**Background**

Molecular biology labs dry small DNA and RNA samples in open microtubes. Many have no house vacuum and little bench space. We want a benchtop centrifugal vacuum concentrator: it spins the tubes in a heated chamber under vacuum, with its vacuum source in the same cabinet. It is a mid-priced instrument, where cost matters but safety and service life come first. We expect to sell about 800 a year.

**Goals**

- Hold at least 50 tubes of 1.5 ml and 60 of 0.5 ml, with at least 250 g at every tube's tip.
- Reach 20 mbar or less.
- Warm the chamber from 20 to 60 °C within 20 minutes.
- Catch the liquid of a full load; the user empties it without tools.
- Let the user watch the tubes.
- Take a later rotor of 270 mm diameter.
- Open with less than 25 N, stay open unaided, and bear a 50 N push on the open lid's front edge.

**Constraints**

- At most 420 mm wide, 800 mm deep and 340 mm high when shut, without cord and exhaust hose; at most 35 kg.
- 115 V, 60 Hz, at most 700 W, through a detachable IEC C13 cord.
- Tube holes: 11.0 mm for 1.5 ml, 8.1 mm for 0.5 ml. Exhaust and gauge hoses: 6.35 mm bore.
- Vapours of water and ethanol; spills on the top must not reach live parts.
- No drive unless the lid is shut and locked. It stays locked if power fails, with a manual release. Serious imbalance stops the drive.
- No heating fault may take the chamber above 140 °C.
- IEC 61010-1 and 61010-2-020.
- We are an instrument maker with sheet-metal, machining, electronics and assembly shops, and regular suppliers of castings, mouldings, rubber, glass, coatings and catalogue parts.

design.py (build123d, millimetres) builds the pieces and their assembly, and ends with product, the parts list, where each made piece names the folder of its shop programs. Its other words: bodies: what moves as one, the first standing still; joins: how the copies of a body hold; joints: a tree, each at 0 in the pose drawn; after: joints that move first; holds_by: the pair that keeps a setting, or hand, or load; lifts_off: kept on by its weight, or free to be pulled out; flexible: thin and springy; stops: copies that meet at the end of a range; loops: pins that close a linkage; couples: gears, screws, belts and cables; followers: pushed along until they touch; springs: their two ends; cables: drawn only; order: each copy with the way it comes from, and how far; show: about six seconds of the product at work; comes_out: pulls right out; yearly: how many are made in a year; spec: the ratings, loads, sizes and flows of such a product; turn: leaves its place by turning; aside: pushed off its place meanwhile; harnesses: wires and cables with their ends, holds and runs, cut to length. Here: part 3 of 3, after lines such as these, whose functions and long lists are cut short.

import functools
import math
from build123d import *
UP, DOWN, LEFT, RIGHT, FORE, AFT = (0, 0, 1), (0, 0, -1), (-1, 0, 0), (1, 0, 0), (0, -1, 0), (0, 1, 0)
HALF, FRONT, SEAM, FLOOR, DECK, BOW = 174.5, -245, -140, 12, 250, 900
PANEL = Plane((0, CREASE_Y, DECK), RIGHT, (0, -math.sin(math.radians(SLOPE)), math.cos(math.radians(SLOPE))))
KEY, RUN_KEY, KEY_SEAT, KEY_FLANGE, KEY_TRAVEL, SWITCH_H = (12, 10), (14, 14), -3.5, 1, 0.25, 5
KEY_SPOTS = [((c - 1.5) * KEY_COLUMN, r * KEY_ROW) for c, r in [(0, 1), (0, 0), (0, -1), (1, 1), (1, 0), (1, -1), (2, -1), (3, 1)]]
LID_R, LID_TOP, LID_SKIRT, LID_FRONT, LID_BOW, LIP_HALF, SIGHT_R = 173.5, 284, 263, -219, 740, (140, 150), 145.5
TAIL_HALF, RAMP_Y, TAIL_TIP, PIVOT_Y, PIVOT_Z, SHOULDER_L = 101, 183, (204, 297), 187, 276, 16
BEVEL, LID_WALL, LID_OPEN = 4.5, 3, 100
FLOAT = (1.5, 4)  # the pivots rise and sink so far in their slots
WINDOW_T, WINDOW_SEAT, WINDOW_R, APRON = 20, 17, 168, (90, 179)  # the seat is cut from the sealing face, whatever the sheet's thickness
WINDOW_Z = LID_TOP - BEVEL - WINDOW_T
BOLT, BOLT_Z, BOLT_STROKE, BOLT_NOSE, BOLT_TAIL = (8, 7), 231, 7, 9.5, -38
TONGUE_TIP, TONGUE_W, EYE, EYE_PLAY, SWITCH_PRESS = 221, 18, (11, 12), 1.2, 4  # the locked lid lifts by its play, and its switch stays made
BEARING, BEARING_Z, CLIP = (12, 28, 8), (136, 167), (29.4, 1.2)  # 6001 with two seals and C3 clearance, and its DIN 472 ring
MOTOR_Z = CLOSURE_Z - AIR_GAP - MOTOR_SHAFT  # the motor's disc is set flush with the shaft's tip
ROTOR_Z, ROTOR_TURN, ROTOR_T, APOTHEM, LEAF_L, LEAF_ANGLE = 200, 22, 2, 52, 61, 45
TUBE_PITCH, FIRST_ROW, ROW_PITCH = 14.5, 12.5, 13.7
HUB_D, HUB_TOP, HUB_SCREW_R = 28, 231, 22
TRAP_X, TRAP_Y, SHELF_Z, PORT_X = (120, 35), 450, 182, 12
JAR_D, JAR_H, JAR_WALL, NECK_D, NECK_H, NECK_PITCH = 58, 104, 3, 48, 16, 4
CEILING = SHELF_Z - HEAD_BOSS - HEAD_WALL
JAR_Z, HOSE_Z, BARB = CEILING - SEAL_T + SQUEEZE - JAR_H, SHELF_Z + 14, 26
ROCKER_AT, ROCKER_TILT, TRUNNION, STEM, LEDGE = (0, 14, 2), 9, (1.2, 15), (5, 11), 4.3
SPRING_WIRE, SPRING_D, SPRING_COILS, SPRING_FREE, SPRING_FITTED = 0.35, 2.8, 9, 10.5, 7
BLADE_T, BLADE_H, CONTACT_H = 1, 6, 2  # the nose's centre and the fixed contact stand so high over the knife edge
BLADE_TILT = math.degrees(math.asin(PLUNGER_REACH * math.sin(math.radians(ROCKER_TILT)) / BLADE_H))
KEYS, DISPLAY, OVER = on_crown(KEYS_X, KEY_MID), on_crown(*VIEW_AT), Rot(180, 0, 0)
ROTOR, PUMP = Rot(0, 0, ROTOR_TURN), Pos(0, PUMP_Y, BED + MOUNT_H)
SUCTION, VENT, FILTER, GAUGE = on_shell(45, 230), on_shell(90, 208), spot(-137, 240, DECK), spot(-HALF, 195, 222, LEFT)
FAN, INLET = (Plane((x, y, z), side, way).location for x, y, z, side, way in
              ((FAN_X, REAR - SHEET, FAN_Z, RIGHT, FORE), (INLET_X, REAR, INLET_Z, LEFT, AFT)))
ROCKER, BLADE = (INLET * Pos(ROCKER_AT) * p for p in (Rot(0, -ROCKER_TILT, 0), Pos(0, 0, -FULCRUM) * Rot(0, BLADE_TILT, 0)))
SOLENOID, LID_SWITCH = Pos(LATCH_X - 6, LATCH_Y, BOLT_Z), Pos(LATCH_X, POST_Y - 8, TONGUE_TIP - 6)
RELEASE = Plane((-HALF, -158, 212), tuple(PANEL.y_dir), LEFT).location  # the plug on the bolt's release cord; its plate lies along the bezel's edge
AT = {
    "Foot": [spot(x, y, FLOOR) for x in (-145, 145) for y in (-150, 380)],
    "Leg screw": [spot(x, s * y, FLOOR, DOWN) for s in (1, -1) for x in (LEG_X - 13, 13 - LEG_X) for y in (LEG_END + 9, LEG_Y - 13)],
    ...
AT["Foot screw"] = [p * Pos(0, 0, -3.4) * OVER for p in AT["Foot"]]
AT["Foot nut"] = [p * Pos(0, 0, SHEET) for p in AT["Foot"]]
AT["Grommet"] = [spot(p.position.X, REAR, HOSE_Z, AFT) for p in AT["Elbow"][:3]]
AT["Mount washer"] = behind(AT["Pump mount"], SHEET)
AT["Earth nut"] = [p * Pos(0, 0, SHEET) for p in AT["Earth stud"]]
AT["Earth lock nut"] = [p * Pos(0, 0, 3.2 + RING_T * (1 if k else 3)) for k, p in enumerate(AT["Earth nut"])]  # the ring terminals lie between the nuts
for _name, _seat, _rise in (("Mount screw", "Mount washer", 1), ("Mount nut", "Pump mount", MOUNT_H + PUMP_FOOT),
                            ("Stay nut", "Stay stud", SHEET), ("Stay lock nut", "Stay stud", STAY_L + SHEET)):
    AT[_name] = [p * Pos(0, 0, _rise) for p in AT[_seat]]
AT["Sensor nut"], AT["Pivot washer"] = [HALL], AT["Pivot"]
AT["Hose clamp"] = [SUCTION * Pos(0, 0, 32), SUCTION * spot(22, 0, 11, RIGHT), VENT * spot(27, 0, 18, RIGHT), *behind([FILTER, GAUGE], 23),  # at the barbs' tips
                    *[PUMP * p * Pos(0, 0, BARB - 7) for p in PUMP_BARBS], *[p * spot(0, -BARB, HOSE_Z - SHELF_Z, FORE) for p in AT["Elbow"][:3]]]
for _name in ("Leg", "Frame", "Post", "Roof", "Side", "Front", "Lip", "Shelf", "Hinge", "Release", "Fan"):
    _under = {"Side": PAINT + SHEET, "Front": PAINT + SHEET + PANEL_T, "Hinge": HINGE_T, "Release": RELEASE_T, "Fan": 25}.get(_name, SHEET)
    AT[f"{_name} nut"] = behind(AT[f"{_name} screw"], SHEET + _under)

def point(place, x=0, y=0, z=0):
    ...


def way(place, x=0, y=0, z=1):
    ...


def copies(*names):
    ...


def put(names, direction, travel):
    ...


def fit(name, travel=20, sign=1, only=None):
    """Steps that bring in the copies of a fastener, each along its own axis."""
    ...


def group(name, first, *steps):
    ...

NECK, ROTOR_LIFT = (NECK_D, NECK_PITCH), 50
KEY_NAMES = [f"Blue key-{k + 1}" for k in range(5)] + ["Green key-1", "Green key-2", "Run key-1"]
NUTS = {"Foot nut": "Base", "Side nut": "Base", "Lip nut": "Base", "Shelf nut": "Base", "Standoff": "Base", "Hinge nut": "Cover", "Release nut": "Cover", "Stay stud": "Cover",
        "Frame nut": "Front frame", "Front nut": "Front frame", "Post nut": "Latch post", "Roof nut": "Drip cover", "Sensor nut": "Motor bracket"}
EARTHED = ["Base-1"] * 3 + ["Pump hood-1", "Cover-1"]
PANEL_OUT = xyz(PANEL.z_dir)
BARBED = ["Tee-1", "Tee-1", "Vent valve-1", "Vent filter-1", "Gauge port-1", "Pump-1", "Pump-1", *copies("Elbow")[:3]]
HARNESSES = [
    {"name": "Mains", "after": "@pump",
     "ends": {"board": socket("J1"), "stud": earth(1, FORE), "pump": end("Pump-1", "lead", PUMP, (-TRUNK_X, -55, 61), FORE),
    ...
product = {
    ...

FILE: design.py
    "joins": [
        *[[copy, f"{sheet}-1", "press"] for name, sheet in NUTS.items() for copy in copies(name)],
        *[[copy, f"Chamber leg-{k // 4 + 1}", "press"] for k, copy in enumerate(copies("Leg nut"))],
        *[[copy, sheet, "press"] for copy, sheet in zip(copies("Earth stud"), EARTHED)],
        *[[copy, f"Magnet disc-{k // 4 + 1}", "glue"] for k, copy in enumerate(copies("Magnet"))],
        *[[copy, "Key board-1", "solder"] for copy in copies("Key switch")],
        *[[f"Inner ring-{k}", "Spindle-1", "press"] for k in (1, 2)], ["Drive pin-1", "Spindle-1", "press"],
        *[[copy, on, "clamp"] for copy, on in zip(copies("Hose clamp"), BARBED)],
        ["Display pane-1", "Overlay-1", "glue"], ["Key seal-1", "Bezel-1", "glue"], ["Release label-1", "Cover-1", "glue"],
        ["Overlay-1", "Bezel-1", "glue"], ["Stripe plate-1", "Front panel-1", "glue"], ["Name plate-1", "Front panel-1", "glue"],
        ["Heater-1", "Chamber-1", "glue"], ["Gasket-1", "Chamber-1", "snap"], ["Mains inlet-1", "Base-1", "snap"],
    ],
    "joints": [
        # Vacuum draws the shut lid 2.5 into its gasket
        {"name": "lid", "type": "turn-slide", "on": "cabinet", "moves": "lid", "at": [0, PIVOT_Y, PIVOT_Z], "axis": UP, "about": LEFT,
         "range": {"slide": [-2.5, FLOAT[0]], "turn": [0, LID_OPEN]}, "after": {"lock": BOLT_STROKE}},
        {"name": "lock", "type": "slide", "on": "cabinet", "moves": "bolt", "at": point(SOLENOID), "axis": LEFT, "range": [0, BOLT_STROKE]},
        {"name": "lid switch", "type": "slide", "on": "cabinet", "moves": "lid switch", "at": point(LID_SWITCH), "axis": UP, "range": [SWITCH_PRESS - 7.5, SWITCH_PRESS]},
        {"name": "motor", "type": "hinge", "on": "cabinet", "moves": "motor", "at": [0, 0, MOTOR_Z], "axis": UP},
        {"name": "spindle", "type": "hinge", "on": "cabinet", "moves": "spindle", "at": [0, 0, BEARING_Z[1]], "axis": UP},
        {"name": "rotor", "type": "slide", "on": "spindle", "moves": "rotor", "at": [0, 0, ROTOR_Z], "axis": UP, "range": [0, ROTOR_LIFT], "lifts_off": True,
         "after": {"lock": BOLT_STROKE, "lid.turn": LID_OPEN}},
        {"name": "fan", "type": "hinge", "on": "cabinet", "moves": "fan", "at": point(FAN, z=10), "axis": way(FAN)},
        {"name": "power", "type": "hinge", "on": "cabinet", "moves": "rocker", "at": point(ROCKER), "axis": way(INLET, 0, 1, 0), "range": [0, 2 * ROCKER_TILT],
         "holds_by": ["Rocker plunger-1", "Contact blade-1"]},
        {"name": "rocker plunger", "type": "slide", "on": "rocker", "moves": "rocker plunger", "at": point(ROCKER, z=-SPRING_FITTED), "axis": way(ROCKER), "range": [-0.1, 1]},
        {"name": "contact blade", "type": "hinge", "on": "cabinet", "moves": "contact blade", "at": point(BLADE), "axis": way(INLET, 0, -1, 0), "range": [0, 2 * BLADE_TILT]},
        *[{"name": f"jar {k + 1}", "type": "screw", "on": "cabinet", "moves": f"jar {k + 1}", "at": [x, TRAP_Y, CEILING], "axis": DOWN, "pitch": NECK_PITCH,
           "range": [0, 1200], "comes_out": True, "holds_by": [f"Jar-{k + 1}", f"Jar seal-{k + 1}"]} for k, x in enumerate(TRAP_X)],
        *[{"name": f"key {k + 1}", "type": "slide", "on": "cabinet", "moves": f"key {k + 1}", "at": point(p, z=SWITCH_H), "axis": way(p, z=-1),
           "range": [0, KEY_TRAVEL]} for k, p in enumerate(AT["Key switch"])],
    ],
    "stops": [{"joint": "lid.turn", "at": 0, "between": ["Window-1", "Gasket-1"]}, {"joint": "lid.turn", "at": LID_OPEN, "between": ["Hinge leaf-1", "Lid stop-1"]},
              *[{"joint": "power", "at": at, "between": ["Contact blade-1", "Mains inlet-1"]} for at in (0, 2 * ROCKER_TILT)]],
    "loops": [{"between": ["rocker plunger", "contact blade"], "at": point(BLADE, z=BLADE_H), "axis": way(INLET, 0, 1, 0)}],
    "springs": [{"copy": "Rocker spring-1", "from": ["rocker", point(ROCKER)], "to": ["rocker plunger", point(ROCKER, z=-SPRING_FITTED)]}],
    "couples": [{"follows": "spindle", "drive": "motor", "ratio": 1, "between": ["Magnet disc-1", "Magnet disc-2"]}],  # not teeth but magnets, pole for pole through the closure plate
    "followers": [{"joint": "lid switch", "between": ["Lid switch plunger-1", "Latch tongue-1"], "toward": 1}],
    # With the power off and the rotor still, the plug is unscrewed from the side, and its cord draws the bolt
    "cables": [{"d": 1.2, "finish": "white plastic", "through": [["bolt", point(SOLENOID, BOLT_TAIL), LEFT], ["cabinet", point(RELEASE, z=-8), LEFT]]}],
    "harnesses": HARNESSES,
    "order": [
        {"put": ["Base-1"]}, *[step for name in ("Foot nut", "Side nut", "Lip nut", "Shelf nut") for step in fit(name)],
        *fit("Standoff", sign=-1), *fit("Earth stud", sign=-1, only=slice(3)), *fit("Earth nut", only=slice(3)), *fit("Foot", sign=-1), *fit("Foot screw"),
        put("Mains inlet-1, Mains rocker-1, Rocker spring-1, Rocker plunger-1, Contact blade-1", AFT, 45), *fit("Grommet"), put("Fan-1, Fan wheel-1", FORE, 40), *fit("Fan screw", 40), *fit("Fan nut"),
        put("Main board-1", UP, 60), *fit("Main board screw"),
        group("pump", "Pump-1", *fit("Pump mount", sign=-1), *fit("Mount nut"), *fit("Hose clamp", only=slice(5, 7))),
        put("@pump", UP, 260), *fit("Mount washer"), *fit("Mount screw"), *fit("Earth lock nut", only=slice(1)),
        group("upper disc", "Magnet disc-1", *fit("Magnet", only=slice(4))),
        group("bearings", "Spindle-1", put("Outer ring-2, Inner ring-2", DOWN, 70), put("Inner spacer-1", DOWN, 60), put("Bearing spacer-1", DOWN, 60),
              put("Outer ring-1, Inner ring-1", DOWN, 40)),
        group("spindle", "Bearing plate-1", put("@bearings", DOWN, 110), put("Circlip-1", DOWN, 30), put("Drive pin-1", way(ROTOR, 1, 0, 0), 40), put("@upper disc", DOWN, 40),
              *fit("Set screw", 40, only=slice(1))),
        group("lower disc", "Magnet disc-2", *fit("Magnet", only=slice(4, 8))),
        group("motor", "Motor bracket-1", *fit("Sensor nut"), put("Motor-1, Motor shaft-1", DOWN, 40), *fit("Motor screw", 30), put("@lower disc", UP, 40),
              *fit("Set screw", 12, only=slice(1, 2)), put("Speed sensor-1", RIGHT, 30)),
        *[group(f"leg {k + 1}", f"Chamber leg-{k + 1}", *fit("Leg nut", only=slice(4 * k, 4 * k + 4))) for k in range(2)],
        group("chamber", "Chamber-1", put("O-ring-2", UP, 130), put("@spindle", UP, 160), *fit("Plate screw"), put("Heater-1", DOWN, 30), put("O-ring-1", DOWN, 20),
              put("Closure plate-1", DOWN, 20), *fit("Closure screw"), put("@motor", DOWN, 30), *fit("Hat screw"),
              put("Thermal cut-out-1, Thermistor-1", DOWN, 20), *fit("Earth screw"), put("Tee-1", way(SUCTION), 20), put("Vent valve-1", way(VENT), 20),
              *fit("Hose clamp", only=slice(3)), put("@leg 1", DOWN, 20), put("@leg 2", DOWN, 20), *fit("Chamber screw")),
        put("@chamber", UP, 260), *fit("Leg screw"),
        group("roof", "Drip cover-1", *fit("Roof nut")), put("@roof", FORE, 180), *fit("Roof screw"),
        group("latch", "Latch post-1", *fit("Post nut"), put("Solenoid-1, Solenoid plunger-1", FORE, 30), put("Lid switch-1, Lid switch plunger-1", FORE, 30),
              *fit("Latch screw")),
        put("@latch", FORE, 120), *fit("Post screw"),
        group("traps", "Trap shelf-1", put("Trap head-1, Trap head-2", DOWN, 20), *fit("Head screw"), *fit("Elbow"), *fit("Hose clamp", only=slice(7, 10))),
        put("@traps", AFT, 40), *fit("Shelf screw"),
        group("cover", "Cover-1", *fit("Hinge nut"), *fit("Release nut"), put("Vent filter-1", UP, 40), put("Panel nut-1", DOWN, 30), put("Gauge port-1", LEFT, 40), put("Panel nut-2", RIGHT, 30),
              *fit("Hose clamp", only=slice(3, 5)), put("Lid stop-1", UP, 20), *fit("Stop screw"), *fit("Stay stud", sign=-1), *fit("Stay nut"), *fit("Earth stud", sign=-1, only=slice(4, 5)), *fit("Earth nut", only=slice(4, 5))),
        put("@cover", UP, 260), put("Release plug-1, Release label-1", LEFT, 15), *fit("Release screw"), *fit("Stay lock nut", 250), *fit("Earth lock nut", only=slice(1, 2)), *fit("Earth lock nut", only=slice(2, 5, 2)),
        group("hood", "Pump hood-1", *fit("Earth stud", sign=-1, only=slice(3, 4)), *fit("Earth nut", only=slice(3, 4)), *fit("Earth lock nut", only=slice(3, 4))),
        {"put": ["@hood"], "path": [[0, 10, 0], [0, 0, 240]]}, *fit("Side screw"), *fit("Lip screw"),
        group("key board", "Key board-1", *[put(f"Key switch-{k}, Key switch button-{k}", way(KEYS), 10) for k in range(1, 9)]),
        group("frame", "Front frame-1", *fit("Frame nut"), *fit("Front nut")),
        group("film", "Overlay-1", put("Display pane-1", way(PANEL.location, z=-1), 20)),
        group("front", "Bezel-1", put("@film", PANEL_OUT, 20), put("Key seal-1", way(KEYS, z=-1), 60),
              put(KEY_NAMES, way(KEYS, z=-1), 60), put("@key board", way(KEYS, z=-1), 30), *fit("Key board screw"),
              put("Display-1, Display screen-1", way(DISPLAY, z=-1), 30), *fit("Display screw"), put("@frame", way(PANEL.location, z=-1), 150), *fit("Bezel screw")),
        group("panel", "Front panel-1", put("Stripe plate-1, Name plate-1", FORE, 20)),
        put("@front", FORE, 150), *fit("Frame screw"), put("@panel", FORE, 80), *fit("Front screw"), put("Gasket-1", UP, 20),
        group("window", "Window-1", put("Hinge leaf-1", RIGHT, 20), put("Hinge leaf-2", LEFT, 20), *fit("Leaf screw", 30)),
        group("lid", "Lid frame-1", put("@window", DOWN, 50), *fit("Window screw", 30), put("Latch tongue-1", DOWN, 20), *fit("Tongue screw"),
              put("Hinge rod-1", RIGHT, 210)),
        put("Left hinge bracket-1, Right hinge bracket-1", UP, 20), *fit("Hinge screw"),
        group("rotor", "Rotor hub-1", put("Rotor-1", UP, 50), *fit("Hub screw")), put("@rotor", UP, 100),
        {**put("@lid", UP, 80), "aside": {"Solenoid plunger-1": [-BOLT_STROKE, 0, 0]}}, put("Pivot washer-1, Pivot washer-2", UP, 30), *fit("Pivot", 30),
        put("Jar seal-1, Jar seal-2", DOWN, 40), put("Jar-1, Jar-2", DOWN, 40),
    ],
    "spec": {
        "size": [None, TRAP_Y + JAR_D / 2 - FRONT, None], "grams": 31000, "volts": 115, "watts": 600, "rpm": 1725, "rcf": 380, "range_c": [15, 100], "hot": {"Heater-1": 120},
        "mates": [["Rotor-1", "tube 1.5 hole"], ["Rotor-1", "tube 0.5 hole"]], "meets": ["water", "ethanol"],
        "wetted": [f"{name}-1" for name in ("Chamber, Window, Gasket, Rotor, Rotor hub, Spindle, Bearing plate, Inner ring, Outer ring, Circlip, Magnet disc, Magnet, "
                                              "Closure plate, O-ring, Tee, Elbow, Jar, Trap head, Jar seal").split(", ")],  # by vapour
        "flows": [{"of": "air", "bar": -1, "in": point(SUCTION, z=-8), "out": point(SUCTION, z=30), "bore": 4},
                  *[{"of": "air", "bar": bar, "in": point(a, 0, 2 - BARB, HOSE_Z - SHELF_Z), "out": point(b, 0, 2 - BARB, HOSE_Z - SHELF_Z), "bore": 4}
                    for bar, a, b in ((-1, *AT["Elbow"][:2]), (0, *AT["Elbow"][2:]))]],
        "loads": [{"on": "Window-1", "newtons": 8100, "way": DOWN, "at": [0, 0, WINDOW_Z + WINDOW_T]}, {"joint": "lid.turn", "newtons": 50}],
        "acts": [
            {"act": "switch on", "joint": "power", "from": 0, "to": 2 * ROCKER_TILT, "grip": "Mains rocker-1", "at": point(INLET, 7, 14, 6), "hold": "Base-1",
             "by": ["Rocker spring-1", ["Rocker plunger-1", "Contact blade-1"]], "curve": [[0, 4], [4.5, 2.2], [10.3, 0], [13.5, -1.2], [17.8, -3], [2 * ROCKER_TILT, 1]], "source": "worked"},
            {"act": "door", "joint": "lid.turn", "from": 0, "to": LID_OPEN, "grip": "Lid frame-1", "at": [0, LID_FRONT + LID_WALL / 2, LID_SKIRT], "hold": "Base-1",
             "by": ["weight"], "curve": [[0, 12], [30, 10.5], [60, 6.5], [92, 0], [LID_OPEN, -2]], "source": "worked"},
            {"act": "lift", "joint": "rotor", "from": 0, "to": ROTOR_LIFT, "grip": "Rotor hub-1", "at": [0, 0, HUB_TOP - 10], "hold": "Base-1",
             "by": ["weight"], "curve": [[0, 2], [ROTOR_LIFT, 2]], "source": "worked"},
            {"act": "tube from hole", "mate": "tube 1.5", "from": 0, "to": 40, "at": point(ROTOR * Rot(0, 0, 210) * Pos(APOTHEM, 0, ROTOR_Z) * Rot(0, -LEAF_ANGLE, 0), FIRST_ROW + 2 * ROW_PITCH, TUBE_PITCH / 2),
             "hold": "Rotor-1", "by": ["weight"], "curve": [[0, 0.2], [20, 0.1], [40, 0.02]], "source": "worked"},
            {"act": "key press", "joint": "key 8", "from": 0, "to": KEY_TRAVEL, "grip": "Run key-1", "at": point(KEYS, *KEY_SPOTS[-1], 2.4), "hold": "Base-1",
             "by": ["the bought switch's dome"], "curve": [[0, 0.5], [0.15, 2.6], [0.2, 1.5], [KEY_TRAVEL, 3]], "source": "switch's rating"},
            {"act": "screw cap", "joint": "jar 1", "from": 0, "to": 1200, "grip": "Jar-1", "at": [TRAP_X[0], TRAP_Y + JAR_D / 2, JAR_Z + 40], "hold": "Base-1",
             "by": [["Jar-1", "Jar seal-1"]], "curve": [[0, 1000], [15, 450], [30, 30], [1200, 20]], "source": "worked"},
        ],
    },
    "show": [{"move": {"lock": BOLT_STROKE}, "seconds": 0.2}, {"move": {"lid.turn": LID_OPEN}, "seconds": 1.2}, {"move": {"motor": 120}, "seconds": 0.6}, {"move": {"lid.turn": 0}, "seconds": 1.2},
             {"move": {"key 8": KEY_TRAVEL}, "seconds": 0.2}, {"move": {"key 8": 0, "lock": 0}, "seconds": 0.3}, {"light": True, "seconds": 0.2},
             {"move": {"motor": 1800, "fan": 2160}, "seconds": 2.8, "steady": True}],
}
